**Background**

A building-services contractor cleans office corridors at night. It needs an autonomous floor-cleaning robot that vacuums hard floors and short carpet, rides the lifts by itself and works while a few people are still about. It will buy 20 robots a year.

**Goals**

- Clean a strip at least 900 mm wide in one pass, reaching at least 120 mm beyond the body on each side, so that dust along the walls is taken too.
- Travel at 0.4 m/s or more in open corridors.
- Clean for 2 hours on one charge, drawing 700 W on average.
- Hold 5 kg of dust, in at least 12 litres, and keep fine dust out of the exhaust air.
- Let a cleaner change the dust container, filter and worn sweeping parts without tools, and push a dead robot away by hand.

**Constraints**

- Lift doors are 800 mm wide in the clear. The narrowest corridor in which the robot must turn round is 1.3 m wide.
- At most 1,000 mm long, 1,250 mm high and 190 kg ready to run.
- The lifts are called through infrared transceivers mounted 1.1 m above the floor.
- Sills up to 10 mm and ramps up to 1:12, in both directions.
- If it touches a person, it may press with no more than 150 N. It must stop before stairs, whose steps are 150 mm or higher.
- Noise at most 70 dB(A) at 1 m.
- The contractor's chargers give 24 V and 15 A.
- Production cost at most 25,000 euros per robot, with at most 30,000 euros of tooling in all.

The designer's answer:

**Sweeping wider than the door**

The brief asks for a 900 mm strip and an 800 mm door, so something has to fold. Fixed brushes narrow enough for the door can't sweep the strip. I put the suction nozzle, 530 wide, under the body and a 260 mm side brush on an arm at each front corner. The brush centres stand 760 apart, so the bristles span 1,016 and reach 148 beyond the bumper. In plan they overlap the nozzle's mouth by about 10 mm a side, but the discs are tilted by 2 degrees so that their front halves sweep, and the inner edges, 8 mm higher than the lowest ones while the bristles give about 5, miss the floor.

A 24 V servo swings each arm in by 42 degrees. The hard parts then span 746. The bristles still span 844 and brush the jambs; the buyer has yet to say whether they may. Dragging the bristles, at their far edge, takes about 17 N × 0.5 × 0.27 m = 2.3 N·m, and the servo is rated at 3.8. At its 6 N·m peak it holds 6 / 0.142 = 42 N at the brush, so a blow across the arm turns it back. A blow along the arm swings a sprung link instead, which gives 24 mm and opens two stop switches. The head is hinged to that link and presses on the floor by its own weight, so bristle wear needs no adjustment.

I leave out a driven brush roll. The blower takes 24 V × 21 A = 504 W and the brushes 82 W. Driving on the level and the electronics take some 80 W more, so the 700 W are nearly spent.

**Turning, and keeping the drive wheels down**

With a driven rear axle and a steered front wheel, the nose would lie about 750 mm from the turning centre and need a 1.5 m circle. The corridor allows 1.3 m. Two driven wheels near the middle turn the body about their own axle, and its farthest point, a tail corner, lies 545 mm out: a 1.09 m circle.

That layout needs a castor at each end, and four rigid supports fail at the foot of a 1:12 ramp: front and rear castors would lift the drive wheels by about 11 mm. So the rear castor sits on a long sprung rocker. It must rise about 35 mm there and has 47. Its spring presses with 3.75 N/mm × 78 mm = 290 N, which leaves most of the weight on the drive wheels. Over a crest it can fall only 29 mm, so one of the castors may leave the floor for a moment.

At 190 kg, slope and rolling drag take 1,864 N × (0.083 + 0.03) = 211 N, or 10.5 N·m at each 200 mm wheel. Each gearmotor gives 15 rated and 30 peak. A 10 mm sill takes the wheel load times 44 mm. If each castor carries some 290 N, 640 N stays on each drive wheel, so that is 28 N·m, and rolling drag adds 1,864 N × 0.03 × 0.1 m / 2 = 2.8: just over the peak.

A wheel straight on the gearhead would load its bearings and 18 mm shaft with the robot's weight and every knock from a sill. Instead a C45 axle runs in two 6204 bearings in an aluminium housing, and a 35 N·m jaw coupling joins it to the gearhead. The outer bearing carries 640 × 37 / 24 = 990 N on a straight run, and a side force of half the wheel load adds 320 × 100 / 24 = 1,330 N. Together they stay well below its rating.

**What happens when it touches someone**

The 0.5 N·m motor brakes give 25 N·m at each wheel, 500 N in all. From 0.5 m/s, downhill at 190 kg and with 0.05 s to respond, the robot needs about 95 mm. From 0.15 m/s it needs about 15. No bumper that fits has a 95 mm stroke, so a laser scanner guards full speed, and a foam bumper with 30 mm of stroke guards the 0.15 m/s used at doors, walls and lifts. Its two springs together reach 113 N at full stroke. The rods can swing sideways in their guides, so one corner can take the whole stroke without jamming.

Step sensors look at the floor 390 mm ahead of their lenses. Bumper, arms, sensors and stop button act on a two-channel safety relay that sets the brakes directly.

**Power, weight and height**

Two hours at 700 W are 1,400 Wh. Two 12 V, 100 Ah lead-acid blocks hold 2,400 Wh and give perhaps 70% of that at this rate, 2.4 hours. Blocks of 75 Ah would give 1,260 Wh and fail. Lithium would save tens of kilograms, but at about 171 kg the mass limit doesn't call for it yet, and the cost limit speaks against it. The blocks, 62 kg, stand over the drive axle on a 4 mm steel deck welded to 40 × 30 tubes. The 6 mm middle deck and the frame, filter box and covers above it are aluminium or plastic, to keep the weight low. The lift transceivers set the height: the optical head's window sits at 1,106 mm.

**Air path**

A 50 mm hose rises from the nozzle to a 14 litre bag under the lid. A HEPA cell, the blower and a foam-lined hood follow behind it. The nozzle hangs on parallel links, runs on two rollers and can rise 21 mm over sills. Its lips clear the floor by 1 mm, and the front one is notched for crumbs.

**Making twenty a year**

Injection moulds for three large covers would swallow the tooling budget. I have them vacuum formed from 3 mm ABS, which asks for 1.5 degrees of draft and a generous 105 mm shoulder. Bands and rear skirt are 2 mm aluminium, laser cut and rolled. Chassis, arms and nozzle are laser-cut steel and sawn tube, welded. Guards, inlet elbow and head housing are sintered PA12, with no tool at all. Pins, axles and housings are turned. Only covers, bumper and tyres need forming tools. Motors, servos, castors, batteries, blower, scanner, gyro and latches are bought.

**Cables, assembly and service**

Cables pass both decks in rubber grommets, the brush motors' leads in glands, with free loops at the brush arms and the lid. Most stop-circuit cables are yellow. The drives are built aside and bolted under the welded chassis. Nozzle, sensors, arms and bumper follow, then the batteries from the tail, the middle deck with its electrics, the suction unit, control box, top frame and covers.

In service the lid opens on three latches; bag and filter come out with star knobs. Bristle rings pull off their magnets. With two knobs slack and the hose off, the nozzle slides out under a flank. A locking pull knob on the tail frees both brakes for pushing.

**Check against the brief**

- Reach: met, 148 mm. Swept width: missed. It is 1,016 mm overall, but a strip just outside the nozzle's mouth stays unswept. The mouth must widen to meet the discs' sweeping halves; by how much, and at what loss of air speed, has to be worked out and tested.
- Speed: met outside creep zones, 0.5 m/s at 48 rpm. The robot creeps where the scanner is muted, and in the zones taught for glass and overhangs; an open corridor with such a zone falls short of 0.4 m/s there. That stays open: the robot must sense glass and overhangs too, or the buyer must allow slower zones.
- Run time and power: 2.4 hours and about 670 W by estimate; to be tested. Supply: met, 24 V with a 15 A socket.
- Dust: met, 14 litres and 5 kg. Exhaust: HEPA cell fitted; leaks to be tested. Pick-up from short carpet, without a driven brush: to be tested.
- Tool-free changes: met for bag, filter, bristles and lips. The nozzle comes out by hand, and ten knurled thumb screws hold its lips, since socket screws would take a hex key; whether the thumb screws stay tight without thread lock is to be tested. Pushing: the brakes release by hand, but the force needed against the 50:1 gearheads is to be tested.
- Door: met for all hard parts, 746 mm; the bristles brush the jambs. Turning: met, 1.09 m with arms folded. Soft edges on the flanks can be 508 − 336 − 120 = 52 mm deep before the reach falls short; the body then spans 776 mm and turns in 1.19 m.
- Length: met, about 855 mm, or 885 with brushes folded. Height: met, 1,125 mm.
- Mass: not shown yet. The design figure is 160 kg, but the pieces add up to about 171. The 19 kg left must carry the soft edges, the bigger scanner, the wider nozzle and the stronger gearmotors and couplings, which have to be added up; to be weighed.
- Lift link: met for height.
- Ramps: enough torque by calculation, 10.5 N·m against 15. Sills: missed by calculation from a standing start, 31 N·m against 30. The gearmotors need more peak torque, with couplings to match, and the castors' loads must be worked out from the centre of mass; the sill is then to be tested.
- Contact force: missed for the body as a whole. At creep the bumper's springs press with at most 113 N, but a toe under the bumper meets the rigid skirt, where the drive can push with up to 600 N. At full speed it depends on the scanner, which sees one plane: glass and overhangs are taught as creep zones, and the controller alone keeps to them, so a way for the safety relay to hold that speed has to be worked out. The tail, and the flanks that swing out with it in a turn, have no bumper and rely on sonars and creep speed. Skirt, tail and these flanks must get soft safety edges that stop the robot within their own give, at under 150 N. They must reach down to shoe height and across the skirt's arch, or a foot meets a castor or tyre first; their depth, and the gaps for the step sensors' beams and the nozzle's way out, have to be worked out. The scanner must be a safety-rated one, which is bigger and dearer; its place in the nose, the skirt's window and the bumper's notch for it have to be worked out.
- Stairs: met by geometry on a level floor. There the sensors trip at drops over 61 mm in front and 97 mm behind; a lower single step goes unseen. Reversing off a ramp toward stairs, with the tail low: missed by the sensors, since the rear ones trip there only at about 180 mm and can miss a 150 mm step. So ramps are taught as zones: the controller turns the robot on the level and takes it down nose first. After a touch on the way up it backs off by 100 mm at most, over floor that it has just crossed. The safety relay doesn't know the ramps, so this rests on the controller alone, which isn't enough beside stairs: the rear sensors must be re-aimed or doubled, or a tilt switch must limit reversing there. The front beams, set to 580 mm, then point 28.6 degrees down from 168 mm up and trip at 580 × 0.478 − 168 = 109 mm; to be tested. So is backing with the front castor on a 10 mm sill, where the rear ones trip at 670 × 0.44 − 158 = 137 mm. The 13 mm to spare are 30 mm of range, and the switches' tolerance must be shown to fit in that.
- Noise: to be tested.
- Cost: not costed, neither the 25,000 euros per robot nor the 30,000 of tooling; both need quotes before release. Formed covers, lead-acid blocks, laser-cut sheet and printed small parts serve it.

**Open points**

The model that follows has none of these changes yet.

- Release waits for the soft edges, the scanner, the wider mouth, the torque for sills, the guarding of ramps and creep zones, the sum of the mass, the quotes, and the buyer's word on brushed jambs and slower zones.

design.py (build123d, millimetres) builds the pieces and their assembly, and ends with product, the parts list, where each made piece names the folder of its shop programs. Its other words: bodies: what moves as one, the first standing still; joins: how the copies of a body hold; joints: a tree, each at 0 in the pose drawn; holds_by: the pair that keeps a setting, or hand, or load; stops: copies that meet at the end of a range; loops: pins that close a linkage; couples: gears, screws, belts and cables; followers: pushed along until they touch; rolls: how it runs on the floor; springs: their two ends; cables: drawn only; order: each copy with the way it comes from, and how far; show: about six seconds of the product at work; along: threaded on before the wire is fixed; slings: cloth or cord fast to two bodies; yearly: how many are made in a year; spec: the ratings, loads, sizes and flows of such a product; drives: what moves each axis; tools: tool points with their payload. Part 1 of 6:

FILE: design.py
"""Autonomous office floor-cleaning robot: differential drive, floating suction nozzle and two outrigged side brushes.

x runs to the right, the robot's front looks toward -y, the drive axle lies on y = 0 and the floor at z = 0.
"""

import functools
import math

from build123d import *


SIDES = (-1, 1)  # left, right

# Stock and fasteners
SHEET_T, POST_T, PLATE_T, THICK_T = 2, 3, 4, 6
BEND_R = {SHEET_T: 2, POST_T: 3, PLATE_T: 5, THICK_T: 9}  # inner radius for each thickness
PITCH = {3: 0.5, 4: 0.7, 5: 0.8, 6: 1, 8: 1.25, 10: 1.5}
CLEAR = {3: 3.4, 4: 4.5, 5: 5.5, 6: 6.6, 8: 9, 10: 11}
NUT_FLATS = {3: 5.5, 4: 7, 5: 8, 6: 10, 8: 13, 10: 16}
LEAD_IN, GLUE_GAP = 0.5, 0.03
EDGE_BREAK = 0.3  # on cut edges that a hand meets, where a piece is too large to tumble
SHOULDER_D, SHOULDER_PLAY = 8, 0.4  # ISO 7379 shoulder screws with an M6 thread
SETTING_HOLE = 5  # an M3 screw can be shifted 1 each way in it
GROMMET_HOLE, GROMMET_BORE = 40, 32

# Plan of the body: a flat nose, two corners, straight sides and a rounded tail
HALF_W, NOSE_Y, TAIL_Y = 336, -324, 490
NOSE_R, CORNER_R, TAIL_R = 600, 220, 130
NOSE_CY, CORNER_X = NOSE_Y + NOSE_R, HALF_W - CORNER_R
CORNER_A = math.degrees(math.asin(CORNER_X / (NOSE_R - CORNER_R)))
CORNER_Y = NOSE_CY - (NOSE_R - CORNER_R) * math.cos(math.radians(CORNER_A))

# Covers
SKIRT_REAR_Z, BAND_Z, WAIST_Z, SEAM_Z, TOP_Z = 185, 333, 551, 893, 1064
SHELL_T, SHOULDER_R, DRAFT = 3, 105, 1.5
SEAM_GAP, LID_GAP, LID_SEAL_H = 2, 3, 3.5
JOINT_Y, JOINT_GAP = -88, 6  # where lid and front shell meet the rear shell
BAND_JOINT_Y, SKIRT_REAR_Y = -43, -76
BAND_SCREW_Z, SKIRT_SCREW_Z, JOINT_SCREW_PITCH = (365, 538), 318, 26
VENT_W, VENT_H, VENT_PITCH, VENT_Z = 110, 8, (130, 20), 450  # exhaust slots in the tail
TRIM_T, TRIM_NOSE, TRIM_LEG = 1.5, 4.5, 8
HATCH_W, HATCH_L, HATCH_Y, HATCH_R = 430, 350, 117, 25
HATCH_SCREWS = [(s * 176, HATCH_Y + e * 155) for s in SIDES for e in SIDES]
OPENING_W, OPENING_L, OPENING_R = 320, 270, 20  # under the hatch
SERVICE_Z, SERVICE_OPENING, SERVICE_COVER, SERVICE_SCREWS = 700, (290, 190), (336, 220), (314, 160)  # in the tail, over the fuses
NUT_STRIP_W = 16
SHELL_SCREW_Y, SHELL_SCREW_Z, SHELL_HOLE = (-10, 290), 590, 6.5
STAY_W, STAY_FOOT, STAY_H, BRACKET_H = 20, 46, 326, 45

# Lid: hinge, latches, gas spring and optical head
HINGE_L, HINGE_W, HINGE_T, KNUCKLE_D, HINGE_PIN, KNUCKLES = 420, 50, 1.2, 5.4, 3, 15
HINGE_SCREW_X, HINGE_SCREW_Y = [90 * k for k in range(-2, 3)], 16
HINGE_Z, LID_OPEN = TOP_Z + KNUCKLE_D / 2, 80
LATCH_A = 82  # the side latches, from straight ahead
LATCH_BASE_T, LATCH_BASE_SCREWS, LATCH_KEEPER_SCREWS = 6, (-28, -44), (9, 18)
LEVER_PIVOT, BAIL_PIVOT, LATCH_PIN, LATCH_HOOK = (-17, 11), (-34, 8), 4, 26  # along the shell and out from it
LEVER_W, LEVER_TAIL, BAIL_W, BAIL_TOP = 27, -74, 41, 32
BACKING_W, BACKING_L = 14, 22
STRUT_FOOT, STRUT_HEAD = (-104, 839), (-131, 1010)  # y and z of the gas spring's eyes: 173 apart when shut, 265 when open
STRUT_ROD, STRUT_TUBE, STRUT_TUBE_L, STRUT_NECK, STRUT_SHOULDER, STRUT_TRAVEL = 6, 15, 125, 18, 16, 100
HEAD_Y, FOOT_D, FOOT_H, FOOT_EDGE = -168, 104, 10, 2
HEAD_W, HEAD_L, HEAD_H, HEAD_BASE_W, HEAD_BASE_H, HEAD_WALL = 74, 48, 51, 90, 12, 3
WINDOW_W, WINDOW_H, WINDOW_Z = 58, 22, 32
HEAD_SCREW_X, HEAD_CABLE_D = 38, 10

# Chassis
DECK_Z, DECK_INSET, DECK_SETBACK = 240, 12, 18  # the deck's nose stands back from the bumper's stroke
DECK_TOP = DECK_Z + PLATE_T
TUBE_W, TUBE_H, TUBE_WALL, TUBE_R = 40, 30, 2, 4
CROSS_Y, CROSS_L, SPINE_X, SPINE_FRONT_Y, SPINE_REAR_Y = 85, 420, 83, -270, 465
SPINE_Y, SPINE_IN = CROSS_Y + TUBE_W / 2, SPINE_X - TUBE_W / 2
DECK_WINDOWS = [(0, 0, 250, 80), *[(s * 195, 310, 130, 140) for s in SIDES]]
DECK_GROMMETS = [*[(s * x, y) for x, y in ((250, 185), (228, -196)) for s in SIDES], (0, -215)]
MID_Z = 554
MID_TOP, POST_H = MID_Z + THICK_T, MID_Z - DECK_TOP
POST_W, JOINT_POST_W, POST_FLANGE, POST_TAB, POST_SCREW_Y = 44, 60, 22, 28, 18
STANDOFF_L, FRONT_STANDOFF_L, STANDOFF_STUD = 15, 30, 10
POST_INSET, FRONT_POST_INSET = SHEET_T + STANDOFF_L, SHEET_T + FRONT_STANDOFF_L
POST_A, POST_SIDE_Y = 24, 255
MID_GROMMETS = [(s * 250, y) for y in (115, 260) for s in SIDES]

# Upper frame and control box
PILLAR, PILLAR_Y, PILLAR_TOP, PILLAR_SCREW_Z, PILLAR_TAP = 20, (85, 265), 1050, (1020, 1040), 20
FRAME_HALF, FRAME_Y, FRAME_FLANGE_Y, FRAME_LOW_Z = 200, (-84, 290), -64, 1005
FRAME_TOP, PILLAR_X = TOP_Z - SHELL_T, FRAME_HALF - PLATE_T - PILLAR / 2
BEAM_Y, BEAM_L = -54, 380
LID_PLATE_Y, LID_PLATE_NOSE, LID_TAB_EDGE = (-95, -147), (60, -200), 12
LID_SWITCH_Y, LID_PLUNGER_H = -118, 5.6
CONTROL_Z, CONTROL_Y, CONTROL_L, CONTROL_H, CONTROL_SCREW_Z = 900, 175, 220, 45, 930
CONTROL_HALF, CONTROL_FLOOR = PILLAR_X - PILLAR / 2, CONTROL_Z + SHEET_T
CONTROL_GROMMETS = [(-140, 175), (75, 130), (75, 220), (20, 93), (20, 257)]

# Drive wheels
WHEEL_D, WHEEL_W, TRACK = 200, 50, 576
AXLE_Z, WHEEL_X = WHEEL_D / 2, (TRACK - WHEEL_W) / 2
HUB_BORE, HUB_D, HUB_DISH_D, HUB_BOSS_D, HUB_BOSS_H, HUB_HOLE_D, HUB_HOLE_R = 20.03, 170, 146, 44, 7, 25, 48
BOX_X, BOX_W, BOX_H, BOX_L, BOX_WALL, BOX_R = 165, 80, 200, 110, 8, 16  # drive box
BOX_FACING, BOX_SEAT_H, BOX_RELIEF = 1, 50, 50  # both flange seats are faced, to so far over the axle, and the gearhead's wall is relieved round the coupling
BOX_SPAN = BOX_W - 2 * BOX_FACING  # from seat to seat
BOX_SCREWS = [(x, e * 35) for x in (195, 221) for e in SIDES]
GEAR_SQ, GEAR_L, GEAR_PILOT, GEAR_PCD, GEAR_SHAFT, GEAR_SHAFT_L = 90, 60, 40, 104, 18, 30  # 90 mm gearhead flange
MOTOR_D, MOTOR_L, BRAKE_D, BRAKE_L = 84, 52, 70, 38
RELEASE_L, RELEASE_W, RELEASE_RING, RELEASE_PIN, RELEASE_SWING = 103, 14, (37, 43), 5, 6  # the stirrup that lifts a brake by hand
RELEASE_Z, RELEASE_STROKE, BOWDEN_D, BOWDEN_R = -GEAR_L - MOTOR_L - BRAKE_L / 2, 22, 5, 50
BEARING_BORE, BEARING_D, BEARING_W, SPACER_L, SPACER_D, SPACER_BORE = 20, 47, 14, 10, 26, 20.2  # 6204
HOUSING_SPIGOT, HOUSING_SPIGOT_L, HOUSING_FLANGE, HOUSING_FLANGE_T, HOUSING_PCD = 56, 5, 96, 10, 78
HOUSING_D, HOUSING_L, HOUSING_THROAT, HOUSING_SHOULDER = 60, 46, 40, 1
CIRCLIP_D, CIRCLIP_T, CIRCLIP_GROOVE, END_PLAY = 49.5, 1.75, 1.85, 0.2  # DIN 472 for a 47 bore
CIRCLIP_Z = HOUSING_SHOULDER + 2 * BEARING_W + SPACER_L + END_PLAY
BEARING_X = BOX_X + BOX_SPAN + HOUSING_SHOULDER
HUB_SEAT = 2 * (BEARING_W + SPACER_L)  # from the axle's collar
HUB_DISH = BEARING_X + HUB_SEAT - WHEEL_X
AXLE_COLLAR, AXLE_STUB, AXLE_L, AXLE_TAP = 8, 30, 75, 21
AXLE_SEAT, END_WASHER = BEARING_BORE + 0.01, (32, 8.5, 6)  # the seat is k6
KEY_W, KEY_L, KEY_DEPTH, KEY_TOP, KEY_Z = 6, 20, 3.5, 2.8, (-18.5, 61)  # DIN 6885
KEYSEAT_W = KEY_W - 0.03  # P9, so that the key sits tight
COUPLING_D, COUPLING_L, COUPLING_HUB = 45, 62, 23  # each shaft and its key end inside their hub

# Castors
CASTOR_D, CASTOR_W, CASTOR_H, CASTOR_TRAIL = 100, 28, 128, 38
CASTOR_PLATE, CASTOR_HOLES, CASTOR_PLATE_T = (100, 85), (80, 60), 3  # standard top plate
CASTOR_FRONT_Y, CASTOR_BRACKET_L = -222, 90
CASTOR_REAR_Y, ROCKER_Y, ROCKER_Z = 380, 80, 105  # a long rocker with a low pivot, so that a sill met in reverse doesn't jack the tail up
ROCKER_STOP, ROCKER_STOP_A, ROCKER_RANGE = 190, 11, (-5, 8)  # the castor drops 29 and rises 47
ROCKER_HALF, ROCKER_H, ROCKER_END, ROCKER_PLATE_L = 58, 40, 16, 110
CHEEK_BACK, CHEEK_WEB = 210, 30
PIN_D, PIN_HOLE, PIN_L, CLIP_D, CLIP_OUT, CLIP_T, CLIP_GROOVE = 12, 12.3, 20, 9, 18.5, 1.1, 1.15  # DIN 6799
PIN_X = (SPINE_IN + ROCKER_HALF - PLATE_T) / 2
CLIP_X = SPINE_IN - PIN_X + 0.3
SEAT_D, SEAT_T, SEAT_NOSE, SEAT_NOSE_L, SEAT_PIN_L = 58, 3, 45, 12, 3.5
CASTOR_SPRING = dict(wire=4.5, outer=56, active_coils=8, free_length=178, fitted_length=DECK_Z - CASTOR_H - THICK_T - 2 * SEAT_T)

# Side brushes
ARM_X, ARM_Y, ARM_Z, ARM_L, ARM_A = 270, -124, 140, 142, 51
ARM_YIELD, ARM_FOLD, ARM_PARK, ARM_DROP, ARM_RISE = 35, 45, 42, 10, 25  # degrees: an arm swings back and in, is parked short of its buffer, and floats down and up
ARM_HEEL, ARM_RISER, BRUSH_PLATE, BRUSH_PLATE_Z, BRUSH_TILT = 34, 74, (96, 134), 92, 2
SERVO_D, SERVO_H, SERVO_PCD, SERVO_TAP, OUTPUT_D, OUTPUT_PCD, OUTPUT_Z, OUTPUT_PILOT = 70, 90, 60, 12, 44, 34, 230, 10  # the arm's servo
CRANK_Z, CRANK_D, CRANK_TAIL, CRANK_TAIL_W = OUTPUT_Z - THICK_T, 64, 46, 24
BUFFER_R, BUFFER_D, BUFFER_L, BUFFER_Z, BUFFER_POST, BUFFER_POST_L = 50, 24, 14, 221, 16, 22
BUFFER_LEAD = math.degrees(math.asin((CRANK_TAIL_W + BUFFER_D) / 2 / BUFFER_R))
# Each arm hangs on a link under its crank. A blow along the arm swings the link back by 24 mm, away from two switches
SWING_AT, SWING_L, SWING_W, SWING_STOP, SWING_STOP_HOLE = (6, 208), 60, 35.6, 30, 24  # the upper pin stands out from the servo's axis and over the floor
SWING_PLAY = 0.8  # end play of the link between the welded cheeks, and between the welded ears
SWING_LEAN = 2 * math.degrees(math.asin((SWING_STOP_HOLE - PIN_D) / 4 / SWING_STOP))  # the stop pin lets it lean so far each way
SWING_END = (SWING_L * math.sin(math.radians(SWING_LEAN)), -SWING_L * math.cos(math.radians(SWING_LEAN)))
SWING_PINS = [(0, 0), (0, -SWING_STOP), SWING_END]  # these and the link's other places are taken from the upper pin, along the arm and up
SWING_EYE, SWING_FACE, SWING_NECK, SWING_TAIL, SWING_TAIL_T, SWING_SEAT, SWING_R = 12, 24, -18, -47, 8, (-36, -32), 10
BUSH_D, BUSH_L, BUSH_FLANGE, BUSH_FLANGE_T, BUSH_OVERSIZE = 14, 12, 20, 1, 0.06
ARM_W = SWING_W + 2 * BUSH_FLANGE_T + SWING_PLAY  # also the gap between the crank's cheeks, and between the arm's ears
ARM_PIN_L, ARM_PIN_HOLE, ARM_CLIP = 54, 12.2, ARM_W / 2 + PLATE_T + 0.3
FORK_TOP, FORK_BACK, FORK_FRONT, FORK_NOSE_Z, FORK_LOW_Z, ARM_SWITCH_Z = 18, -30, 50, 202, 167, 184.5  # a crank's cheek; its nose passes under the bumper
EAR_LANDS, EAR_LOW_Z = ((-26, -17), (22, 33)), 102  # an ear's two lands meet the cheek's lower edge at the ends of the float
ARM_SEAT_D, ARM_SEAT_T, ARM_SEAT_NOSE, ARM_SEAT_NOSE_L, ARM_SEAT_PIN, ARM_SEAT_PIN_L = 18, 2, 14, 6, 6, 4
ARM_SPRING = dict(wire=1.8, outer=18, active_coils=8, free_length=61, fitted_length=CRANK_Z - SWING_AT[1] - SWING_SEAT[1] - 2 * ARM_SEAT_T)  # a head gives way at 27 N and is fully back at 80 N
GLAND_AT, GLAND_D = (266, -193), 12
LEAD_LOOP = (70, 82, 75)  # behind, inboard of and over a brush motor's foot: its lead is 173 long to the gland, and spans 152 with the arm swung back and dropped
BRUSH_MOTOR_SQ, BRUSH_MOTOR_H, BRUSH_CAP_SQ, BRUSH_CAP_H, BRUSH_SCREW_SQ = 90, 62, 76, 6, 72
BRUSH_BOSS, BRUSH_OUTLET = (44, 1.5), (10, 16, 10)  # the bearing boss on the cap, and the outlet of the lead
BRUSH_SHAFT, BRUSH_SHOULDER, BRUSH_KEY, BRUSH_KEY_TOP = 12, 12, 4, 1.8
GUARD_HALF, GUARD_BACK, GUARD_CHEEK, GUARD_NOSE, GUARD_NOSE_HALF = 74, -55, 56, 90, 14
GUARD_Z, GUARD_WALL, GUARD_R, GUARD_EDGE, GUARD_SEAM, GUARD_GAP = (-8, 54), 3, 12, 6, -3, 1
GUARD_SCREW, GUARD_BOSS_D, TAPPING_D, TAPPING_PILOT = (28, 58), 11, 4.2, 3.3
DISC_D, DISC_RIM, DISC_STEP_D, DISC_T, DISC_HUB_D, DISC_H = 140, 12, 126, 18, 36, 36
DISC_BORE, DISC_KEYWAY = BRUSH_SHAFT + 0.05, BRUSH_KEY + 0.1
BRISTLE_D, BRISTLE_RING, BRISTLE_RING_T, TUFTS = 260, (76, 136), 8, 48
RING_INSERT = (18, 1.5)  # width and thickness of the steel in a ring's backing
MAGNET_R, MAGNET_D, MAGNET_H, MAGNET_STUD, MAGNET_TAP = 52, 16, 4.5, 8, 11.5  # three pot magnets hold a bristle ring and drive it; with the arm lifted it pulls off by hand
# The bristles stand unbent here; under the floating arm they give about 5, and the front half of the ring sweeps
BRISTLE_DROP = (BRUSH_PLATE_Z - BRISTLE_D / 2 * math.sin(math.radians(BRUSH_TILT))) / math.cos(math.radians(BRUSH_TILT)) - BRUSH_SHOULDER - DISC_H
SKID_D, SKID_H, SKID_EDGE, SKID_BORE, SKID_WEB = 60, 26, 10, 27, 10  # meets the floor before the float's lower stop, when a head is trodden on

# Bumper and front skirt
BUMPER_T, BUMPER_Z, BUMPER_NOTCH_Z, BUMPER_NOTCH_A, BUMPER_END_Y = 32, (205, 332), 236, (6, 13), -110
BUMPER_SECTION = [(-4, 1.01), (0, 1), (14, 0.95), (25, 0.78), (30.5, 0.45), (BUMPER_T, 0)]  # out from the carrier, share of the half height
CARRIER_INSET, CARRIER_SHIFT, BUMPER_TRAVEL = 8, 12, 30
SKIRT_W, SKIRT_Z, SKIRT_R, ARCH_W, ARCH_TOP, SCAN_WINDOW_W, SCAN_WINDOW_Z = 336, (16, 232), 6, 204, 153, 66, 173
SKIRT_SHOULDER_X, SKIRT_SHOULDER_Z, SKIRT_STAY_Z, SKIRT_STAY_L = (55, 125), 201, (140, 204), 60  # the bumper passes over the skirt
GUIDE_X, GUIDE_Z, GUIDE_BLOCK_Y, GUIDE_BLOCK, GUIDE_BORE, GUIDE_SCREW = 133, 270, -204, (52, 48, 44), 12.2, (19, -36)
GUIDE_THROAT, GUIDE_LAND, GUIDE_RELIEF = 13.5, 4, 18  # a rod is guided in height, and swings sideways in a short throat
BUMPER_SKEW = math.degrees(math.atan2(BUMPER_TRAVEL, GUIDE_X + HALF_W))  # so that one corner takes the whole stroke without a jam
ROD_NOSE_Y, ROD_SEAT_Y, ROD_COLLAR, ROD_COLLAR_T, ROD_STOP_D, ROD_HOLE, ROD_TAP = -315, -302, 22, 4, 16, 13, 16
BUMPER_SPRING = dict(wire=1.6, outer=21, active_coils=7, free_length=64, fitted_length=GUIDE_BLOCK_Y - GUIDE_BLOCK[1] - ROD_SEAT_Y)
FLAG_W, FLAG_Z = 30, (-12, 40)
SWITCH, SWITCH_HOLES, PLUNGER_X, PLUNGER_H = (27.8, 15.9, 10.3), ((-11.1, 5.15), (11.1, -5.15)), 4, 0.9  # V3 microswitch, held 0.7 past its operating point
SWITCH_REACH, SWITCH_TAB, SWITCH_TAP, PLUNGER_SEAT, PLUNGER_TRAVEL = SWITCH[1] / 2 + PLUNGER_H, 8, 11, 3, 1.9

# Sensors
SCANNER_Y, SCANNER_SQ, SCANNER_H, SCANNER_DOME_D, SCANNER_DOME_H, SCANNER_SCREW = -303, 50, 26, 40, 26, (14, 20)
SCANNER_PAD, SCANNER_TAP = (56, 20, 8), 10
SCANNER_Z = DECK_Z - SCANNER_PAD[2]
STEP_FRONT, STEP_REAR = (194, -250), (219, 436)
STEP_DIP, STEP_YAW = 24, 17  # each beam meets the floor 390 ahead of its lens, outboard of the tyre, and clears a folded brush
STEP_RANGE_FRONT, STEP_RANGE_REAR = 580, 670  # each sensor keeps the floor while the robot pitches on a 10 mm sill or a 1:12 crest, and loses it over a stair, but the rear ones can miss a stair with the tail low on a ramp
STEP_SENSOR, STEP_DROP, STEP_FOOT, STEP_SCREW_PITCH, STEP_FOOT_SCREWS = (22, 40, 20), 53, 62, 12, (41, 54)
SONAR_X, SONAR_Y, SONAR_Z = 130, 340, 290  # in the tail and in the flanks that swing out in a turn

# Nozzle
# The duct is a narrow slot that grows toward the spigot, so that the air in it keeps about 10 m/s.
NOZZLE_Y, NOZZLE_HALF, NOZZLE_L, NOZZLE_Z, NOZZLE_EAVE, NOZZLE_TOP, NOZZLE_TOP_HALF = 185, 265, 20, 14, 34, 60, 182
NOZZLE_FACE_Y, ROOF_END_Z, THROAT_L, THROAT_D, NOZZLE_END_Z = NOZZLE_L / 2 + PLATE_T, 18, 44, 56, 6
LIP_Z, LIP_STRIP_W, LIP_SCREW_Z, LIP_SCREW_X = (1, 30), 16, 22, [125 * k for k in range(-2, 3)]
LIP_NOTCH, LIP_NOTCHES, LIP_NOTCH_PITCH = (14, 10), 10, 52  # crumbs and grit enter through the front lip
ROLLER_D, ROLLER_EDGE, ROLLER_SHOULDER, FIT_HOLE = 50, 2, 16, 8.1
LINK_X, LINK_Y, LINK_Z, LINK_L, LINK_W, LINK_SHOULDER, LINK_STOP = 129, 75, (100, 140), 90, 20, 10, (40, 124)
# Two star knobs clamp the nozzle in the slots of its carriers. With them slack and the cuff pulled off, it slides back and comes out under a flank.
NOZZLE_KNOB_X, NOZZLE_PAD_W, NOZZLE_DRAW, CARRIER_FOOT_X = 160, 32, 45, 176
HOSE_BORE, HOSE_D, HOSE_R, HOSE_HOLE, CUFF_BORE, CUFF_L, CUFF_SOCKET, SPIGOT_L = 50, 57, 75, 76, 47.5, 30, (34, 55), 34
HOSE_KNEE_Y, HOSE_SLOT, HOSE_SLOT_Y = -20, (104, 68), -147  # the hose passes between a block's poles and outboard of the front one, and bends up through the middle deck
HANGER_BAND, HANGER_W, HANGER_REACH, HANGER_AT = 2.5, 15, 42, (175, 53)  # a clip hangs each level run under the middle deck, so far along it
HOSE_RUN_Z = MID_Z - HANGER_BAND - HOSE_D / 2

# Filter box and blower
# The air runs aft: the bag stands under the lid's opening, the filter and the blower behind it.
CHAMBER_W, CHAMBER_Y, CHAMBER_H = 364, (-261, -2), 246
CHAMBER_SCREWS = [(s * 130, y) for s in SIDES for y in (-225, -105)]
RIM_W, RIM_FRONT, RIM_R, RIM_OPENING_Y, COVER_BACK = 384, -277, 20, (-256, -72), -50
KNOB_X, KNOB_Y, GASKET_T, GASKET_SQUEEZE = 100, (-268, -61), 6, 2
KNOB_HOLE, KNOB_FLANGE, KNOB_BUSH_L = 10, 13, PLATE_T + GASKET_T - GASKET_SQUEEZE
FILTER, FILTER_FRAME, FILTER_WALL_Y, FILTER_POST_X, FILTER_POST_STUD, FILTER_CLAMP_W = (280, 225, 31), 14, -18, 148, 10, 324
FILTER_POST_L = FILTER[2] + GASKET_T - GASKET_SQUEEZE  # the clamp bottoms on the posts when the gasket is squeezed by a third
FILTER_Z = POST_T + FILTER[1] / 2
INLET_Y, INLET_Z, ELBOW_R, ELBOW_LEG, ELBOW_WALL, ELBOW_FLANGE, ELBOW_FLANGE_T, ELBOW_SCREW_SQ, ELBOW_STUB = -166, 730, 50, 45, 3, 82, 5, 66, 18
ELBOW_X = -CHAMBER_W / 2 - PLATE_T - ELBOW_FLANGE_T - ELBOW_R
BAG = (346, 172, 235)
BLOWER_Z, BLOWER_D, BLOWER_L, BLOWER_EYE, BLOWER_MOTOR_D, BLOWER_MOTOR_L, BLOWER_EAR_R, MOUNT_L = 654, 140, 60, 56, 90, 85, 82, 15
WALL_Y = CHAMBER_Y[1] + PLATE_T
SEAL_D, SEAL_BORE, SEAL_T, VACUUM_SWITCH_Z, VACUUM_SWITCH_L = 110, 70, 20, 760, 36
HOOD_L, HOOD_W, HOOD_H, HOOD_FOOT, HOOD_SCREW_X, LINING, LINING_T = 182, 228, 180, 18, (25, 155), (160, 140), 10
HOOD_CABLE, HOOD_CABLE_D, HOOD_CABLE_BORE = (124, 18), 14, 9
EXHAUST = (133, 60, 12, 22)  # the slots' y, length, width and pitch

# Batteries
# Each block slides out through the tail, between hose and flank, once the rear covers and its stop are off and the clamps are slack.
BATTERY, BATTERY_Y, BATTERY_GAP, TERMINAL = (172, 330, 220), 7, 72, (61, 120, 14)
BATTERY_X, BATTERY_BACK = (BATTERY[0] + BATTERY_GAP) / 2, BATTERY_Y + BATTERY[1] / 2
TRAY_H, TRAY_PLAY, TRAY_RELIEF, LINER_T, TRAY_PAD = 24, 3, 16, 4, (300, 16, 4)  # foam pads take up a block's width
TIE_Y, TIE_L, CLAMP_W, CLAMP_L, CLAMP_H = (-52, 52), 260, 44, 200, 18
BACKSTOP, BACKSTOP_X, BACKSTOP_SCREW, BACKSTOP_SLOT = (80, 40, 26), 150, (25, 24), 13  # its slots take up a block's length
TERMINAL_TAP, TERMINAL_FUSE, TERMINAL_CAP = 12, 24, (24, 15)
BATTERY_Z = DECK_TOP + SHEET_T + LINER_T
BATTERY_TOP = BATTERY_Z + BATTERY[2]

# Electrics
GYRO_AT, GYRO, GYRO_SCREWS, PAD, PAD_R, PAD_SCREW_X = (235, 15), (76, 66, 45), (64, 54), (110, 72, 12), 6, 47
DRIVER, DRIVER_AT, CONTROLLER, CONTROLLER_AT = (110, 90), (95, 255), (150, 110), (-35, 175)
BOARD_T, BOARD_HOLE, BOARD_EDGE, BOARD_LIFT, BOARD_STUD, POWER_PLUG_H = 1.6, 3.2, 5, 8, 8, 10
UNITS = {  # size, place and turn of each unit that is screwed down by two ears
    "Battery plug": ((80, 36, 18), (-250, 345, MID_TOP), 90),
    "Main fuse": ((70, 30, 26), (-180, 420, MID_TOP), 0),
    "Contactor": ((56, 44, 64), (-65, 410, MID_TOP), 0),
    "Fuse block": ((110, 64, 30), (80, 405, MID_TOP), 0),
    "Blower driver": ((64, 56, 34), (250, 187, MID_TOP), 90),
    "Precharge resistor": ((28, 16, 15), (-40, 450, MID_TOP), 0),
    "Brake chopper": ((120, 60, 45), (-225, 10, MID_TOP), 90),
    "Safety relay": ((160, 62, 80), (135, 175, CONTROL_FLOOR), 90),
}
EAR_L, EAR_T, STUD_D, STUD_H = 14, 3, 9, 6
STUDS = {  # the terminals on top of each unit
    "Battery plug": {"battery +": (-18, -9), "battery -": (-18, 9), "+": (18, -9), "-": (18, 9)},
    "Main fuse": {"in": (-26, 0), "charge": (-8, -6), "control": (8, -6), "out": (26, 0)},
    "Contactor": {"in": (-16, 6), "out": (16, 6), "coil": (0, -13)},
    "Precharge resistor": {"in": (-7, 0), "out": (7, 0)},
    "Brake chopper": {"rail": (48, 0)},
    "Fuse block": {"+": (-45, 11), "-": (-45, -20), "charge -": (-20, 20), "left drive": (-24, -20), "controller -": (-2, -20), "right drive": (20, -20), "blower": (42, -20), "arms": (42, 20), "chopper": (0, 20), "precharge": (20, 20)},
    "Blower driver": {"supply": (22, 18), "motor": (-22, 18), "signal": (0, 18)},
    "Safety relay": {
        name: (22 * (column - 3), 20 * (1 - row))
        for row, names in enumerate((
            ("left step", "left bumper", "right bumper", "controller", "brushes", "coil", "left speed"),
            ("right step", "left rear step", "left arm", "left enable", "right enable", "right speed", "start"),
            ("right rear step", "right arm", "spare", "sonars", "precharge", "release", "stop"),
        ))
        for column, name in enumerate(names)
    },
}
DRIVER_PLUGS = {"supply": (36, 37), "enable": (14, 38), "motor": (-8, 37), "brake": (-36, 37), "feedback": (-26, -38), "bus in": (4, -38), "bus out": (26, -38), "speed": (-31, -13)}
CONTROLLER_PLUGS = {
    "scanner": (-68, -13), "gyro": (-68, 13), "bus": (-68, 31), "safety relay": (68, -18), "sonar": (68, 16),
    "left brush": (-52, 47), "right brush": (-34, 47), "brush contact": (-16, 47), "supply": (22, 47), "sounder": (38, 47), "charger": (52, 47),
    "lid switch": (-48, -48), "optical link": (-22, -48), "vacuum switch": (15, -48), "blower": (32, -48),
}
CLIP_CABLE, CLIP_BAND, CLIP_REACH, LID_CLIP, LEAD_CLIP = 6, 1.5, 11, (-20, 1033), (-140, -132)  # two clips keep the lid's lead at the side, out of the bag's way
STOP_AT, PANEL_DEEP, PANEL_D, PANEL_HOLE, STOP_D, STOP_RISE, STOP_TRAVEL = (-202, 335), 42, 22, 22.3, 30, 25, 4
PANEL = {"Key switch": (-40, 900), "Start button": (40, 900), "Sounder": (-130, 900), "Release handle": (130, 900), "Charge socket": (-188, 720)}  # x and z on the tail


# ---------------------------------------------------------------- Frames and shared features

LOW = (Align.CENTER, Align.CENTER, Align.MIN)
HIGH = (Align.CENTER, Align.CENTER, Align.MAX)
FLIP = Rot(180, 0, 0)
OUTWARD = Rot(90, 0, 0)
NOSE = ((0, NOSE_CY), NOSE_R, 0)  # a station round the plan: centre, radius and bearing from straight ahead


def corner(angle):
    return (math.copysign(CORNER_X, angle), CORNER_Y), CORNER_R, angle


def flank(side, y):
    return (0, y), HALF_W, 90 * side


def tail(x):
    return (x, 0), TAIL_Y, 180


def on_rim(station, inset=0, z=0):
    """A frame on the plan: x along the rim, y inward, z up."""
    centre, radius, angle = station
    return Pos(*centre, z) * Rot(0, 0, angle) * Pos(0, inset - radius, 0)


def on_shell(station, z):
    """A frame on the shells' leaning skin: y up the skin, z outward."""
    return on_rim(station, (z - WAIST_Z) * math.tan(math.radians(DRAFT)), z) * Rot(90 - DRAFT, 0, 0)


def bridging(station, width):
    """How far a flat strip stands off the hollow side of a shell."""
    return 0 if station[1] in (HALF_W, TAIL_Y) else width**2 / (8 * (station[1] - DECK_INSET))


def grid(along, across):
    return [(s * along / 2, e * across / 2) for s in SIDES for e in SIDES]


def ring(radius, count, start=0):
    return [(radius * math.cos(a), radius * math.sin(a)) for a in (math.radians(start + 360 * k / count) for k in range(count))]


def spot(place):
    return place.position.X, place.position.Y


def room(y0, y1, z0, z1, width=1000):
    return Solid.make_box(width, y1 - y0, z1 - z0, Plane((-width / 2, y0, z0)))


def holes(points, d, on=Location(), depth=None):
    """Round holes in the piece that is being built, square to the frame 'on'."""
    with Locations(*[on * Pos(*p) for p in points]):
        Hole(d / 2, depth)


def blind_threads(points, d, depth, on=Location()):
    """Blind tapped holes, drilled three pitches deeper than the thread."""
    holes(points, d, on, depth)
    holes(points, d - PITCH[d], on, depth + 3 * PITCH[d])


def break_edges(sheet, size, by=chamfer):
    """Breaks the cuts made so far, on both faces of the sheet that is being built; a size of 0 leaves the blank as it is cut."""
    if size:
        skins = [face for face in sheet.faces() if 2 * face.area / face.outer_wire().length > PLATE_T]
        borders = [edge for face in skins for edge in face.edges()]
        by([edge for edge in borders if borders.count(edge) == 1], size)


def outline(points, radius=0):
    with BuildSketch() as sketch:
        Polygon(*points, align=None)
        if radius:
            fillet(sketch.vertices(), radius)
    return Face(sketch.face().outer_wire()) if sketch.face().normal_at().Z > 0 else -sketch.face()


def bent(points, t):
    """Section of a bent sheet: one face runs through the points, the metal lies to its left."""
    line = [Vector(*p) for p in points]
    left = [Vector(0, 0, 1).cross(b - a).normalized() for a, b in zip(line, line[1:])]
    mitres = [left[0], *((a + b) / (1 + a.dot(b)) for a, b in zip(left, left[1:])), left[-1]]
    other = [p + m * t for p, m in zip(line, mitres)]
    with BuildSketch() as section:
        Polygon(*line, *other[::-1], align=None)
        for k in range(1, len(line) - 1):
            turns_left = left[k - 1].cross(left[k]).Z > 0
            for point, outer in ((line[k], turns_left), (other[k], not turns_left)):
                fillet(section.vertices().sort_by_distance(point)[0], BEND_R[t] + t * outer)
    return section.sketch


def channel(width, height, t):
    return bent([(-width / 2, height), (-width / 2, 0), (width / 2, 0), (width / 2, height)], t)


def flat_of(width, t):
    """Half the width of a flange that ends one thickness short of the bends beside it."""
    return width / 2 - BEND_R[t] - 2 * t


def lathe(profile):
    """Revolves a half section (radius, z) into the piece that is being built."""
    revolve(Plane.XZ * outline(profile), Axis.Z)


def sleeve(outer, bore, length, z=0):
    with BuildPart() as tube:
        with BuildSketch(Plane.XY.offset(z)):
            Circle(outer / 2)
            Circle(bore / 2, mode=Mode.SUBTRACT)
        extrude(amount=length)
    return tube.part


def coil(spring):
    return sleeve(spring["outer"], spring["outer"] - 2 * spring["wire"], spring["fitted_length"])


def plan(inset=0):
    with BuildSketch() as sketch:
        with BuildLine():
            CenterArc((0, NOSE_CY), NOSE_R - inset, -90 - CORNER_A, 2 * CORNER_A)
            arcs = [
                CenterArc((CORNER_X, CORNER_Y), CORNER_R - inset, CORNER_A - 90, 90 - CORNER_A),
                CenterArc((HALF_W - TAIL_R, TAIL_Y - TAIL_R), TAIL_R - inset, 0, 90),
                CenterArc((TAIL_R - HALF_W, TAIL_Y - TAIL_R), TAIL_R - inset, 90, 90),
                CenterArc((-CORNER_X, CORNER_Y), CORNER_R - inset, 180, 90 - CORNER_A),
            ]
            for a, b in zip(arcs, arcs[1:]):
                Line(a @ 1, b @ 0)
        make_face()
    return sketch.sketch


def hoop(inset, z0, z1, shift=0):
    """A wall of sheet that follows the plan."""
    with BuildPart() as wall:
        with BuildSketch(Plane((0, -shift, z0))):
            add(plan(inset))
            add(plan(inset + SHEET_T), mode=Mode.SUBTRACT)
        extrude(amount=z1 - z0)
    return wall.part


@functools.cache
def hull(inset, below=0):
    """The upper body as one solid, leaning in by the draft, with a round shoulder."""
    with BuildPart() as body:
        with BuildSketch(Plane.XY.offset(WAIST_Z - below)):
            add(plan(inset - below * math.tan(math.radians(DRAFT))))
        extrude(amount=TOP_Z - inset - WAIST_Z + below, taper=DRAFT)
        fillet(body.edges().group_by(Axis.Z)[-1], SHOULDER_R - inset)
    return body.part


FRONT_STATIONS = [NOSE, *[corner(s * POST_A) for s in SIDES]]
REAR_STATIONS = [*[flank(s, POST_SIDE_Y) for s in SIDES], tail(0)]
JOINT_STATIONS = [flank(s, BAND_JOINT_Y) for s in SIDES]
BAND_ENDS = {e: [flank(s, BAND_JOINT_Y + e * JOINT_SCREW_PITCH / 2) for s in SIDES] for e in SIDES}
LATCH_STATIONS = [NOSE, *[corner(s * LATCH_A) for s in SIDES]]
SHELL_STATIONS = [flank(s, y) for s in SIDES for y in SHELL_SCREW_Y]

NOSE_SCREWS = [on_rim(st, 0, z) * OUTWARD for st in FRONT_STATIONS for z in BAND_SCREW_Z]
FRONT_BAND_SCREWS = NOSE_SCREWS + [on_rim(st, 0, z) * OUTWARD for st in BAND_ENDS[-1] for z in BAND_SCREW_Z]
REAR_BAND_SCREWS = [on_rim(st, 0, z) * OUTWARD for st in REAR_STATIONS + BAND_ENDS[1] for z in BAND_SCREW_Z]
REAR_SKIRT_SCREWS = [on_rim(st, 0, SKIRT_SCREW_Z) * OUTWARD for st in REAR_STATIONS + BAND_ENDS[1]]
SONARS = [on_rim(st, 0, SONAR_Z) * OUTWARD for st in (flank(-1, SONAR_Y), tail(-SONAR_X), tail(SONAR_X), flank(1, SONAR_Y))]
LATCHES = [on_shell(st, SEAM_Z) for st in LATCH_STATIONS]
SHELL_SCREWS = [on_shell(st, SHELL_SCREW_Z) for st in SHELL_STATIONS]
SERVICE = on_shell(tail(0), SERVICE_Z)
PANEL_AT = {name: on_shell(tail(x), z) for name, (x, z) in PANEL.items()}
FOOT_INSET = POST_INSET + POST_SCREW_Y
POST_TOPS = [on_rim(st, FOOT_INSET, MID_Z) for st in REAR_STATIONS + JOINT_STATIONS]
FRONT_POST_TOPS = [on_rim(st, FRONT_POST_INSET + POST_SCREW_Y, MID_Z) for st in FRONT_STATIONS]
STAY_INSET = SHELL_T + (MID_TOP - WAIST_Z) * math.tan(math.radians(DRAFT))
STAYS = [on_rim(st, STAY_INSET + bridging(st, STAY_W), MID_TOP) for st in LATCH_STATIONS]
BRACKETS = [on_rim(st, STAY_INSET, MID_TOP) for st in SHELL_STATIONS]
STAY_SCREWS = [on_rim(st, FOOT_INSET, MID_TOP + t) for stations, t in ((LATCH_STATIONS, PLATE_T), (SHELL_STATIONS, THICK_T)) for st in stations]
HINGE_SCREWS = {e: [(x, JOINT_Y + e * HINGE_SCREW_Y) for x in HINGE_SCREW_X] for e in SIDES}
HEAD_SCREWS = [(s * HEAD_SCREW_X, HEAD_Y) for s in SIDES]
PILLARS = [(s * PILLAR_X, y) for s in SIDES for y in PILLAR_Y]
DRIVES = [Rot(0, 0, 90 - 90 * s) * Plane((0, 0, AXLE_Z), (0, 1, 0), (1, 0, 0)).location for s in SIDES]  # z outward, y up
ARMS = [Pos(s * ARM_X, ARM_Y, ARM_Z) * Rot(0, 0, s * ARM_A - 90) for s in SIDES]  # x along the arm
BRUSH_HEAD = Pos(ARM_L, 0, BRUSH_PLATE_Z - ARM_Z) * Rot(0, BRUSH_TILT, 0)
BRUSHES = [arm * BRUSH_HEAD for arm in ARMS]
SERVOS = [arm * Pos(0, 0, DECK_TOP - ARM_Z) for arm in ARMS]
SERVO_SCREWS = [servo * Pos(*p) for servo in SERVOS for p in ring(SERVO_PCD / 2, 4, 45)]
OUTPUT_SCREWS = ring(OUTPUT_PCD / 2, 4, 45)
SWINGS = [arm * Pos(SWING_AT[0], 0, SWING_AT[1] - ARM_Z) * OUTWARD for arm in ARMS]  # x along the arm, y up
ARM_SWITCH = Pos(SWING_FACE + SWITCH_REACH, ARM_SWITCH_Z - SWING_AT[1]) * Rot(0, 0, 90) * Rot(0, 180, 0)
BUFFERS = [arm * Rot(0, 0, s * swing) * Pos(-BUFFER_R, 0, BUFFER_Z - ARM_Z) for arm, s in zip(ARMS, SIDES) for swing in (ARM_YIELD + BUFFER_LEAD, -ARM_FOLD - BUFFER_LEAD)]
GLANDS = [Pos(s * GLAND_AT[0], GLAND_AT[1], DECK_TOP) for s in SIDES]
BACKSTOPS = [Pos(s * BACKSTOP_X, BATTERY_BACK, DECK_TOP) for s in SIDES]
BACKSTOP_SCREWS = [(s * BACKSTOP_SCREW[0], BACKSTOP_SCREW[1]) for s in SIDES]
TRAY_RELIEFS = [(s * (x - BATTERY_X), y - BATTERY_Y) for x, y in BOX_SCREWS[:2] for s in SIDES]  # round the heads of a drive box's screws
GUIDES = [Pos(s * GUIDE_X, GUIDE_BLOCK_Y, DECK_TOP) for s in SIDES]
GUIDE_SWITCH = Pos(0, -SWITCH_REACH, GUIDE_BLOCK[2])
LID_SWITCH = Plane((PLATE_T - FRAME_HALF, LID_SWITCH_Y, FRAME_TOP - PLATE_T - SWITCH[1] / 2 - LID_PLUNGER_H), (0, 1, 0), (1, 0, 0)).location
STEPS = [Pos(s * x, y, DECK_Z) * Rot(0, 0, 90 + e * (90 - s * STEP_YAW)) for e, (x, y) in zip(SIDES, (STEP_FRONT, STEP_REAR)) for s in SIDES]  # each looks toward its own -y
STEP_SEAT = Rot(STEP_DIP, 0, 0) * Pos(0, 0, -STEP_DROP)
GYRO_PAD = Pos(*GYRO_AT, MID_TOP) * Rot(0, 0, 90)
CHAMBER = Pos(0, 0, MID_TOP)
HOOD = Pos(0, WALL_Y, MID_TOP) * Rot(0, 0, 90)
HOOD_SCREWS = [(x, e * (HOOD_W / 2 + HOOD_FOOT - 7)) for x in HOOD_SCREW_X for e in SIDES]
BLOWER_EARS = ring(BLOWER_EAR_R, 3, 30)
DRIVERS = [Pos(s * DRIVER_AT[0], DRIVER_AT[1], MID_TOP + BOARD_LIFT) for s in SIDES]
CONTROLLER_PLACE = Pos(*CONTROLLER_AT, CONTROL_FLOOR + BOARD_LIFT)
UNIT_AT = {name: Pos(*at) * Rot(0, 0, turn) for name, (size, at, turn) in UNITS.items()}
UNIT_SCREWS = {name: [UNIT_AT[name] * Pos(s * (UNITS[name][0][0] + EAR_L) / 2, 0, EAR_T) for s in SIDES] for name in UNITS}
HOSE_FOOT, HOSE_HEAD = Vector(0, NOZZLE_Y, NOZZLE_TOP + SHEET_T + SPIGOT_L - CUFF_L), Vector(ELBOW_X, INLET_Y, INLET_Z - ELBOW_R - ELBOW_LEG + CUFF_L)
HOSE_RUN = [Vector(x, y, HOSE_RUN_Z) for x, y in ((0, NOZZLE_Y), (ELBOW_X, HOSE_KNEE_Y), (ELBOW_X, INLET_Y))]
HOSE_HANGERS = [
    Plane(start, (end - start).cross(Vector(0, 0, -1)), (0, 0, -1)).location * Pos(-HANGER_REACH, along, HOSE_RUN_Z - MID_Z)
    for start, end, along in zip(HOSE_RUN, HOSE_RUN[1:], HANGER_AT)
]


def facing_x(x, y=0, z=0):
    """A frame that looks along +x, with its own x along the robot's y and its own y up."""
    return Plane((x, y, z), (0, 1, 0), (1, 0, 0)).location


def facing_front(y, z=MID_TOP):
    """A frame on the middle plane that looks forward, with its own y up."""
    return Pos(0, y, z) * OUTWARD


DRIVER_HOLES = grid(*[side - 2 * BOARD_EDGE for side in DRIVER])
CONTROLLER_HOLES = [(s * (CONTROLLER[0] / 2 - BOARD_EDGE), e * (CONTROLLER[1] / 2 - BOARD_EDGE)) for s in (-1, 0, 1) for e in (-1, 0, 1) if s or e]


# ---------------------------------------------------------------- Covers


def shell(part_of_hull):
    with BuildPart() as skin:
        add(hull(0))
        add(hull(SHELL_T, 10), mode=Mode.SUBTRACT)
        add(part_of_hull, mode=Mode.INTERSECT)
    return skin.part


def make_lid():
    with BuildPart() as lid:
        add(shell(room(2 * NOSE_Y, JOINT_Y - JOINT_GAP / 2, SEAM_Z + LID_GAP / 2, 2 * TOP_Z)))
        for latch in LATCHES:
            holes([(0, y) for y in LATCH_KEEPER_SCREWS], SETTING_HOLE, latch, 10)
        holes(HINGE_SCREWS[-1] + HEAD_SCREWS, CLEAR[4], Pos(0, 0, TOP_Z), 10)
        holes([(0, HEAD_Y)], HEAD_CABLE_D, Pos(0, 0, TOP_Z), 10)
    return lid.part


def make_front_shell():
    with BuildPart() as front:
        add(shell(room(2 * NOSE_Y, JOINT_Y - JOINT_GAP / 2, WAIST_Z + SEAM_GAP / 2, SEAM_Z - LID_GAP / 2)))
        for latch in LATCHES:
            holes([(0, y) for y in LATCH_BASE_SCREWS], CLEAR[3], latch, 10)
    return front.part


def make_rear_shell():
    with BuildPart() as rear:
        add(shell(room(JOINT_Y + JOINT_GAP / 2, 2 * TAIL_Y, WAIST_Z + SEAM_GAP / 2, 2 * TOP_Z)))
        with BuildSketch(Plane((0, HATCH_Y, TOP_Z))):
            RectangleRounded(OPENING_W, OPENING_L, OPENING_R)
        extrude(amount=-2 * SHELL_T, mode=Mode.SUBTRACT)
        with BuildSketch(Plane(on_rim(tail(0), 0, SERVICE_Z) * OUTWARD)):
            RectangleRounded(*SERVICE_OPENING, OPENING_R)
        extrude(amount=-5 * SHELL_T, mode=Mode.SUBTRACT)
        holes(HINGE_SCREWS[1] + HATCH_SCREWS, CLEAR[4], Pos(0, 0, TOP_Z), 10)
        holes(grid(*SERVICE_SCREWS), CLEAR[4], SERVICE, 10)
        holes([STOP_AT], PANEL_HOLE, Pos(0, 0, TOP_Z), 10)
        for place in SHELL_SCREWS:
            holes([(0, 0)], SHELL_HOLE, place, 10)  # room for the plastic to grow
        for place in PANEL_AT.values():
            holes([(0, 0)], PANEL_HOLE, place, 10)
    return rear.part


def make_edge_trim(side):
    """Soft U profile on the rear shell's front edge, from the waist up to the hinge."""
    edge = JOINT_Y + JOINT_GAP / 2
    across = Plane.XZ.offset(-edge - TRIM_LEG)
    with BuildPart() as trim:
        extrude(section(hull(-TRIM_T), across, mode=Mode.PRIVATE), TRIM_LEG + TRIM_NOSE, dir=(0, -1, 0))
        extrude(section(hull(SHELL_T + TRIM_T, 10), across, mode=Mode.PRIVATE), TRIM_LEG + TRIM_NOSE, dir=(0, -1, 0), mode=Mode.SUBTRACT)
        add(shell(room(edge, 0, 0, 2 * TOP_Z)), mode=Mode.SUBTRACT)
        add(room(NOSE_Y, 0, WAIST_Z + SEAM_GAP / 2, 2 * TOP_Z).moved(Pos(500 + HINGE_L / 2 + 2)), mode=Mode.INTERSECT)
        if side < 0:
            mirror(about=Plane.YZ, mode=Mode.REPLACE)
    return trim.part


def make_hatch(edge_break=EDGE_BREAK):
    with BuildPart() as hatch:
        with BuildSketch():
            RectangleRounded(HATCH_W, HATCH_L, HATCH_R)
        extrude(amount=SHEET_T)
        break_edges(hatch, edge_break)
        holes(HATCH_SCREWS, CLEAR[4], Pos(0, -HATCH_Y))
    return hatch.part


def make_service_cover(edge_break=EDGE_BREAK):
    with BuildPart() as cover:
        with BuildSketch():
            RectangleRounded(*SERVICE_COVER, HATCH_R)
        extrude(amount=SHEET_T)
        break_edges(cover, edge_break)
        holes(grid(*SERVICE_SCREWS), CLEAR[4] + 0.5)
    return cover.part


def make_nut_strip():
    with BuildPart() as strip:
        with BuildSketch():
            RectangleRounded(NUT_STRIP_W, SERVICE_OPENING[1], 4)
        extrude(amount=-PLATE_T)
        holes([(0, e * SERVICE_SCREWS[1] / 2) for e in SIDES], 4)
    return strip.part

def make_front_band(edge_break=EDGE_BREAK):
    with BuildPart() as band:
        add(hoop(0, BAND_Z + SEAM_GAP / 2, WAIST_Z - SEAM_GAP / 2))
        add(room(2 * NOSE_Y, BAND_JOINT_Y - SEAM_GAP / 2, 0, TOP_Z), mode=Mode.INTERSECT)
        break_edges(band, edge_break)
        for place in FRONT_BAND_SCREWS:
            holes([(0, 0)], CLEAR[4] + 0.5, place, 5)
    return band.part


def make_rear_band(edge_break=EDGE_BREAK):
    with BuildPart() as band:
        add(hoop(0, BAND_Z + SEAM_GAP / 2, WAIST_Z - SEAM_GAP / 2))
        add(room(BAND_JOINT_Y + SEAM_GAP / 2, 2 * TAIL_Y, 0, TOP_Z), mode=Mode.INTERSECT)
        with BuildSketch(Plane(on_rim(tail(0), 0, VENT_Z) * OUTWARD)):
            with GridLocations(*VENT_PITCH, 2, 6):
                SlotOverall(VENT_W, VENT_H)
        extrude(amount=-SHEET_T, mode=Mode.SUBTRACT)
        break_edges(band, edge_break)
        for place in REAR_BAND_SCREWS:
            holes([(0, 0)], CLEAR[4] + 0.5, place, 5)
    return band.part


def make_rear_skirt(edge_break=EDGE_BREAK):
    with BuildPart() as skirt:
        add(hoop(0, SKIRT_REAR_Z, BAND_Z - SEAM_GAP / 2))
        add(room(SKIRT_REAR_Y, 2 * TAIL_Y, 0, TOP_Z), mode=Mode.INTERSECT)
        break_edges(skirt, edge_break)
        for place in REAR_SKIRT_SCREWS:
            holes([(0, 0)], CLEAR[4] + 0.5, place, 5)
        for place in SONARS:
            holes([(0, 0)], PANEL_HOLE, place, 5)
    return skirt.part


def upright(height, t, screw_z, d):
    """A strip that stands on the middle deck and leans with the shell."""
    lean = math.tan(math.radians(DRAFT))
    with BuildPart() as strip:
        extrude(Plane.YZ * bent([(height * lean, height), (0, 0), (STAY_FOOT, 0)], t), STAY_W / 2, both=True)
        holes([(0, FOOT_INSET - STAY_INSET)], CLEAR[5] + 1, depth=2 * t)
        for z in screw_z:
            holes([(0, 0)], d, Pos(0, (z - MID_TOP) * lean, z - MID_TOP) * Rot(90 - DRAFT, 0, 0), 2 * t)
    return strip.part


def make_latch_stay():
    return upright(STAY_H, PLATE_T, [(LATCHES[0] * Pos(0, y, -SHELL_T)).position.Z for y in LATCH_BASE_SCREWS], CLEAR[3])


def make_shell_bracket():
    return upright(BRACKET_H, THICK_T, [(SHELL_SCREWS[0] * Pos(0, 0, -SHELL_T)).position.Z], 5)


def make_keeper_plate():
    with BuildPart() as plate:
        with BuildSketch():
            with Locations((0, sum(LATCH_KEEPER_SCREWS) / 2)):
                RectangleRounded(BACKING_W, BACKING_L, 2)
        extrude(amount=-POST_T)
        holes([(0, y) for y in LATCH_KEEPER_SCREWS], 3)
    return plate.part


def make_lid_plate():
    """Stiffens the lid's top, and takes the hinge, the optical head and the gas spring."""
    back, front = LID_PLATE_Y
    bend_x = FRAME_HALF - PLATE_T - BEND_R[PLATE_T]
    drop = FRAME_TOP - STRUT_HEAD[1]
    with BuildPart() as plate:
        extrude(outline([(-FRAME_HALF, back), (-FRAME_HALF, front), (-LID_PLATE_NOSE[0], LID_PLATE_NOSE[1]), LID_PLATE_NOSE, (bend_x - 30, front), (bend_x, front), (bend_x, back)]), -PLATE_T)
        extrude(Plane.XZ.offset(-back) * bent([(FRAME_HALF, -drop - LID_TAB_EDGE), (FRAME_HALF, 0), (bend_x - 10, 0)], PLATE_T), back - front, dir=(0, -1, 0))
        fillet(plate.edges().filter_by(Axis.X).group_by(Axis.Z)[0], LID_TAB_EDGE - 1)
        holes([(STRUT_HEAD[0], -drop)], 6, facing_x(FRAME_HALF), 2 * PLATE_T)
        holes(HINGE_SCREWS[-1], 4)
        holes(HEAD_SCREWS, CLEAR[4])
        holes([(0, HEAD_Y)], HEAD_CABLE_D)
    return plate.part


def make_head_foot():
    with BuildPart() as foot:
        lathe([(HEAD_CABLE_D / 2, 0), (FOOT_D / 2, 0), (FOOT_D / 2, FOOT_H - FOOT_EDGE), (FOOT_D / 2 - FOOT_EDGE, FOOT_H), (HEAD_CABLE_D / 2, FOOT_H)])
        holes([(s * HEAD_SCREW_X, 0) for s in SIDES], CLEAR[4])
    return foot.part


def make_head_housing():
    with BuildPart() as head:
        with BuildSketch():
            RectangleRounded(HEAD_W, HEAD_L, 4)
        extrude(amount=HEAD_H)
        fillet(head.edges().group_by(Axis.Z)[-1], 3)
        with BuildSketch():
            RectangleRounded(HEAD_BASE_W, HEAD_L - 12, 6)
        extrude(amount=HEAD_BASE_H)
        Box(HEAD_W - 4 * HEAD_WALL, HEAD_L - 2 * HEAD_WALL - SHEET_T, HEAD_H - HEAD_WALL, align=LOW, mode=Mode.SUBTRACT)
        front = Plane((0, -HEAD_L / 2, WINDOW_Z), (1, 0, 0), (0, -1, 0))
        with BuildSketch(front):
            RectangleRounded(WINDOW_W + 0.4, WINDOW_H + 0.4, 2)
        extrude(amount=-SHEET_T, mode=Mode.SUBTRACT)
        with BuildSketch(front):
            RectangleRounded(WINDOW_W - 6, WINDOW_H - 6, 1)
        extrude(amount=-2 * HEAD_WALL, mode=Mode.SUBTRACT)
        holes([(s * HEAD_SCREW_X, 0) for s in SIDES], TAPPING_PILOT, depth=HEAD_BASE_H - 2)
    return head.part


def make_head_window():
    with BuildPart() as window:
        with BuildSketch():
            RectangleRounded(WINDOW_W, WINDOW_H, 2)
        extrude(amount=SHEET_T)
    return window.part


# ---------------------------------------------------------------- Bumper


def bumper_bottom(angle):
    """The lower edge rises over the scanner; angle is the bearing on the nose."""
    k = min(max((abs(angle) - BUMPER_NOTCH_A[0]) / (BUMPER_NOTCH_A[1] - BUMPER_NOTCH_A[0]), 0), 1)
    return BUMPER_NOTCH_Z + (BUMPER_Z[0] - BUMPER_NOTCH_Z) * k * k * (3 - 2 * k)


@functools.cache
def bumper_body():
    half = [(NOSE[0], NOSE_R, a) for a in range(2, 18, 2)] + [corner(a) for a in range(20, 93, 6)]
    stations = [((-c[0], c[1]), r, -a) for c, r, a in half[::-1]] + [NOSE] + half
    sections = []
    for station in stations:
        bottom = bumper_bottom(station[2])
        middle, height = (BUMPER_Z[1] + bottom) / 2, (BUMPER_Z[1] - bottom) / 2
        crown = [(0, -out, middle + k * height) for out, k in BUMPER_SECTION] + [(0, -out, middle - k * height) for out, k in BUMPER_SECTION[-2::-1]]
        wire = Wire([Edge.make_spline([Vector(p) for p in crown]), Edge.make_line(crown[-1], crown[0])])
        sections.append(wire.moved(Pos(0, -CARRIER_SHIFT) * on_rim(station, CARRIER_INSET)))
    return Solid.make_loft(sections)


def behind_bumper():
    """All that lies behind the foam's bonding face, with two pockets for the guide rods' welds."""
    with BuildPart() as behind:
        with BuildSketch(Plane((0, -CARRIER_SHIFT, 0))):
            add(plan(CARRIER_INSET))
        extrude(amount=WAIST_Z)
        with Locations(*[Pos(s * GUIDE_X, ROD_NOSE_Y - 5, GUIDE_Z) * Rot(-90, 0, 0) for s in SIDES]):
            Cone(ROD_COLLAR / 2 - 1, ROD_COLLAR / 2, 20, align=LOW)
    return behind.part


def make_bumper():
    with BuildPart() as bumper:
        add(bumper_body())
        add(room(BUMPER_END_Y, TAIL_Y, 0, TOP_Z), mode=Mode.SUBTRACT)
        add(behind_bumper(), mode=Mode.SUBTRACT)
    return bumper.part


def make_bumper_carrier():
    notch = [(NOSE_R - CARRIER_INSET) * math.sin(math.radians(a)) for a in BUMPER_NOTCH_A]
    with BuildPart() as carrier:
        add(hoop(CARRIER_INSET, BUMPER_Z[0], BUMPER_Z[1], CARRIER_SHIFT))
        add(room(BUMPER_END_Y, 2 * TAIL_Y, 0, TOP_Z), mode=Mode.SUBTRACT)
        low, high = BUMPER_Z[0], BUMPER_NOTCH_Z + 2
        extrude(Plane.XZ * outline([(-notch[1], low), (notch[1], low), (notch[0] + 10, high), (-notch[0] - 10, high)]), -2 * NOSE_Y, mode=Mode.SUBTRACT)
        for s in SIDES:
            radius = NOSE_R - CARRIER_INSET - SHEET_T / 2
            station = (NOSE[0], radius, s * math.degrees(math.asin(GUIDE_X / radius)))
            holes([(0, 0)], ROD_HOLE, Pos(0, -CARRIER_SHIFT) * on_rim(station, 0, GUIDE_Z) * OUTWARD, 5)
    return carrier.part
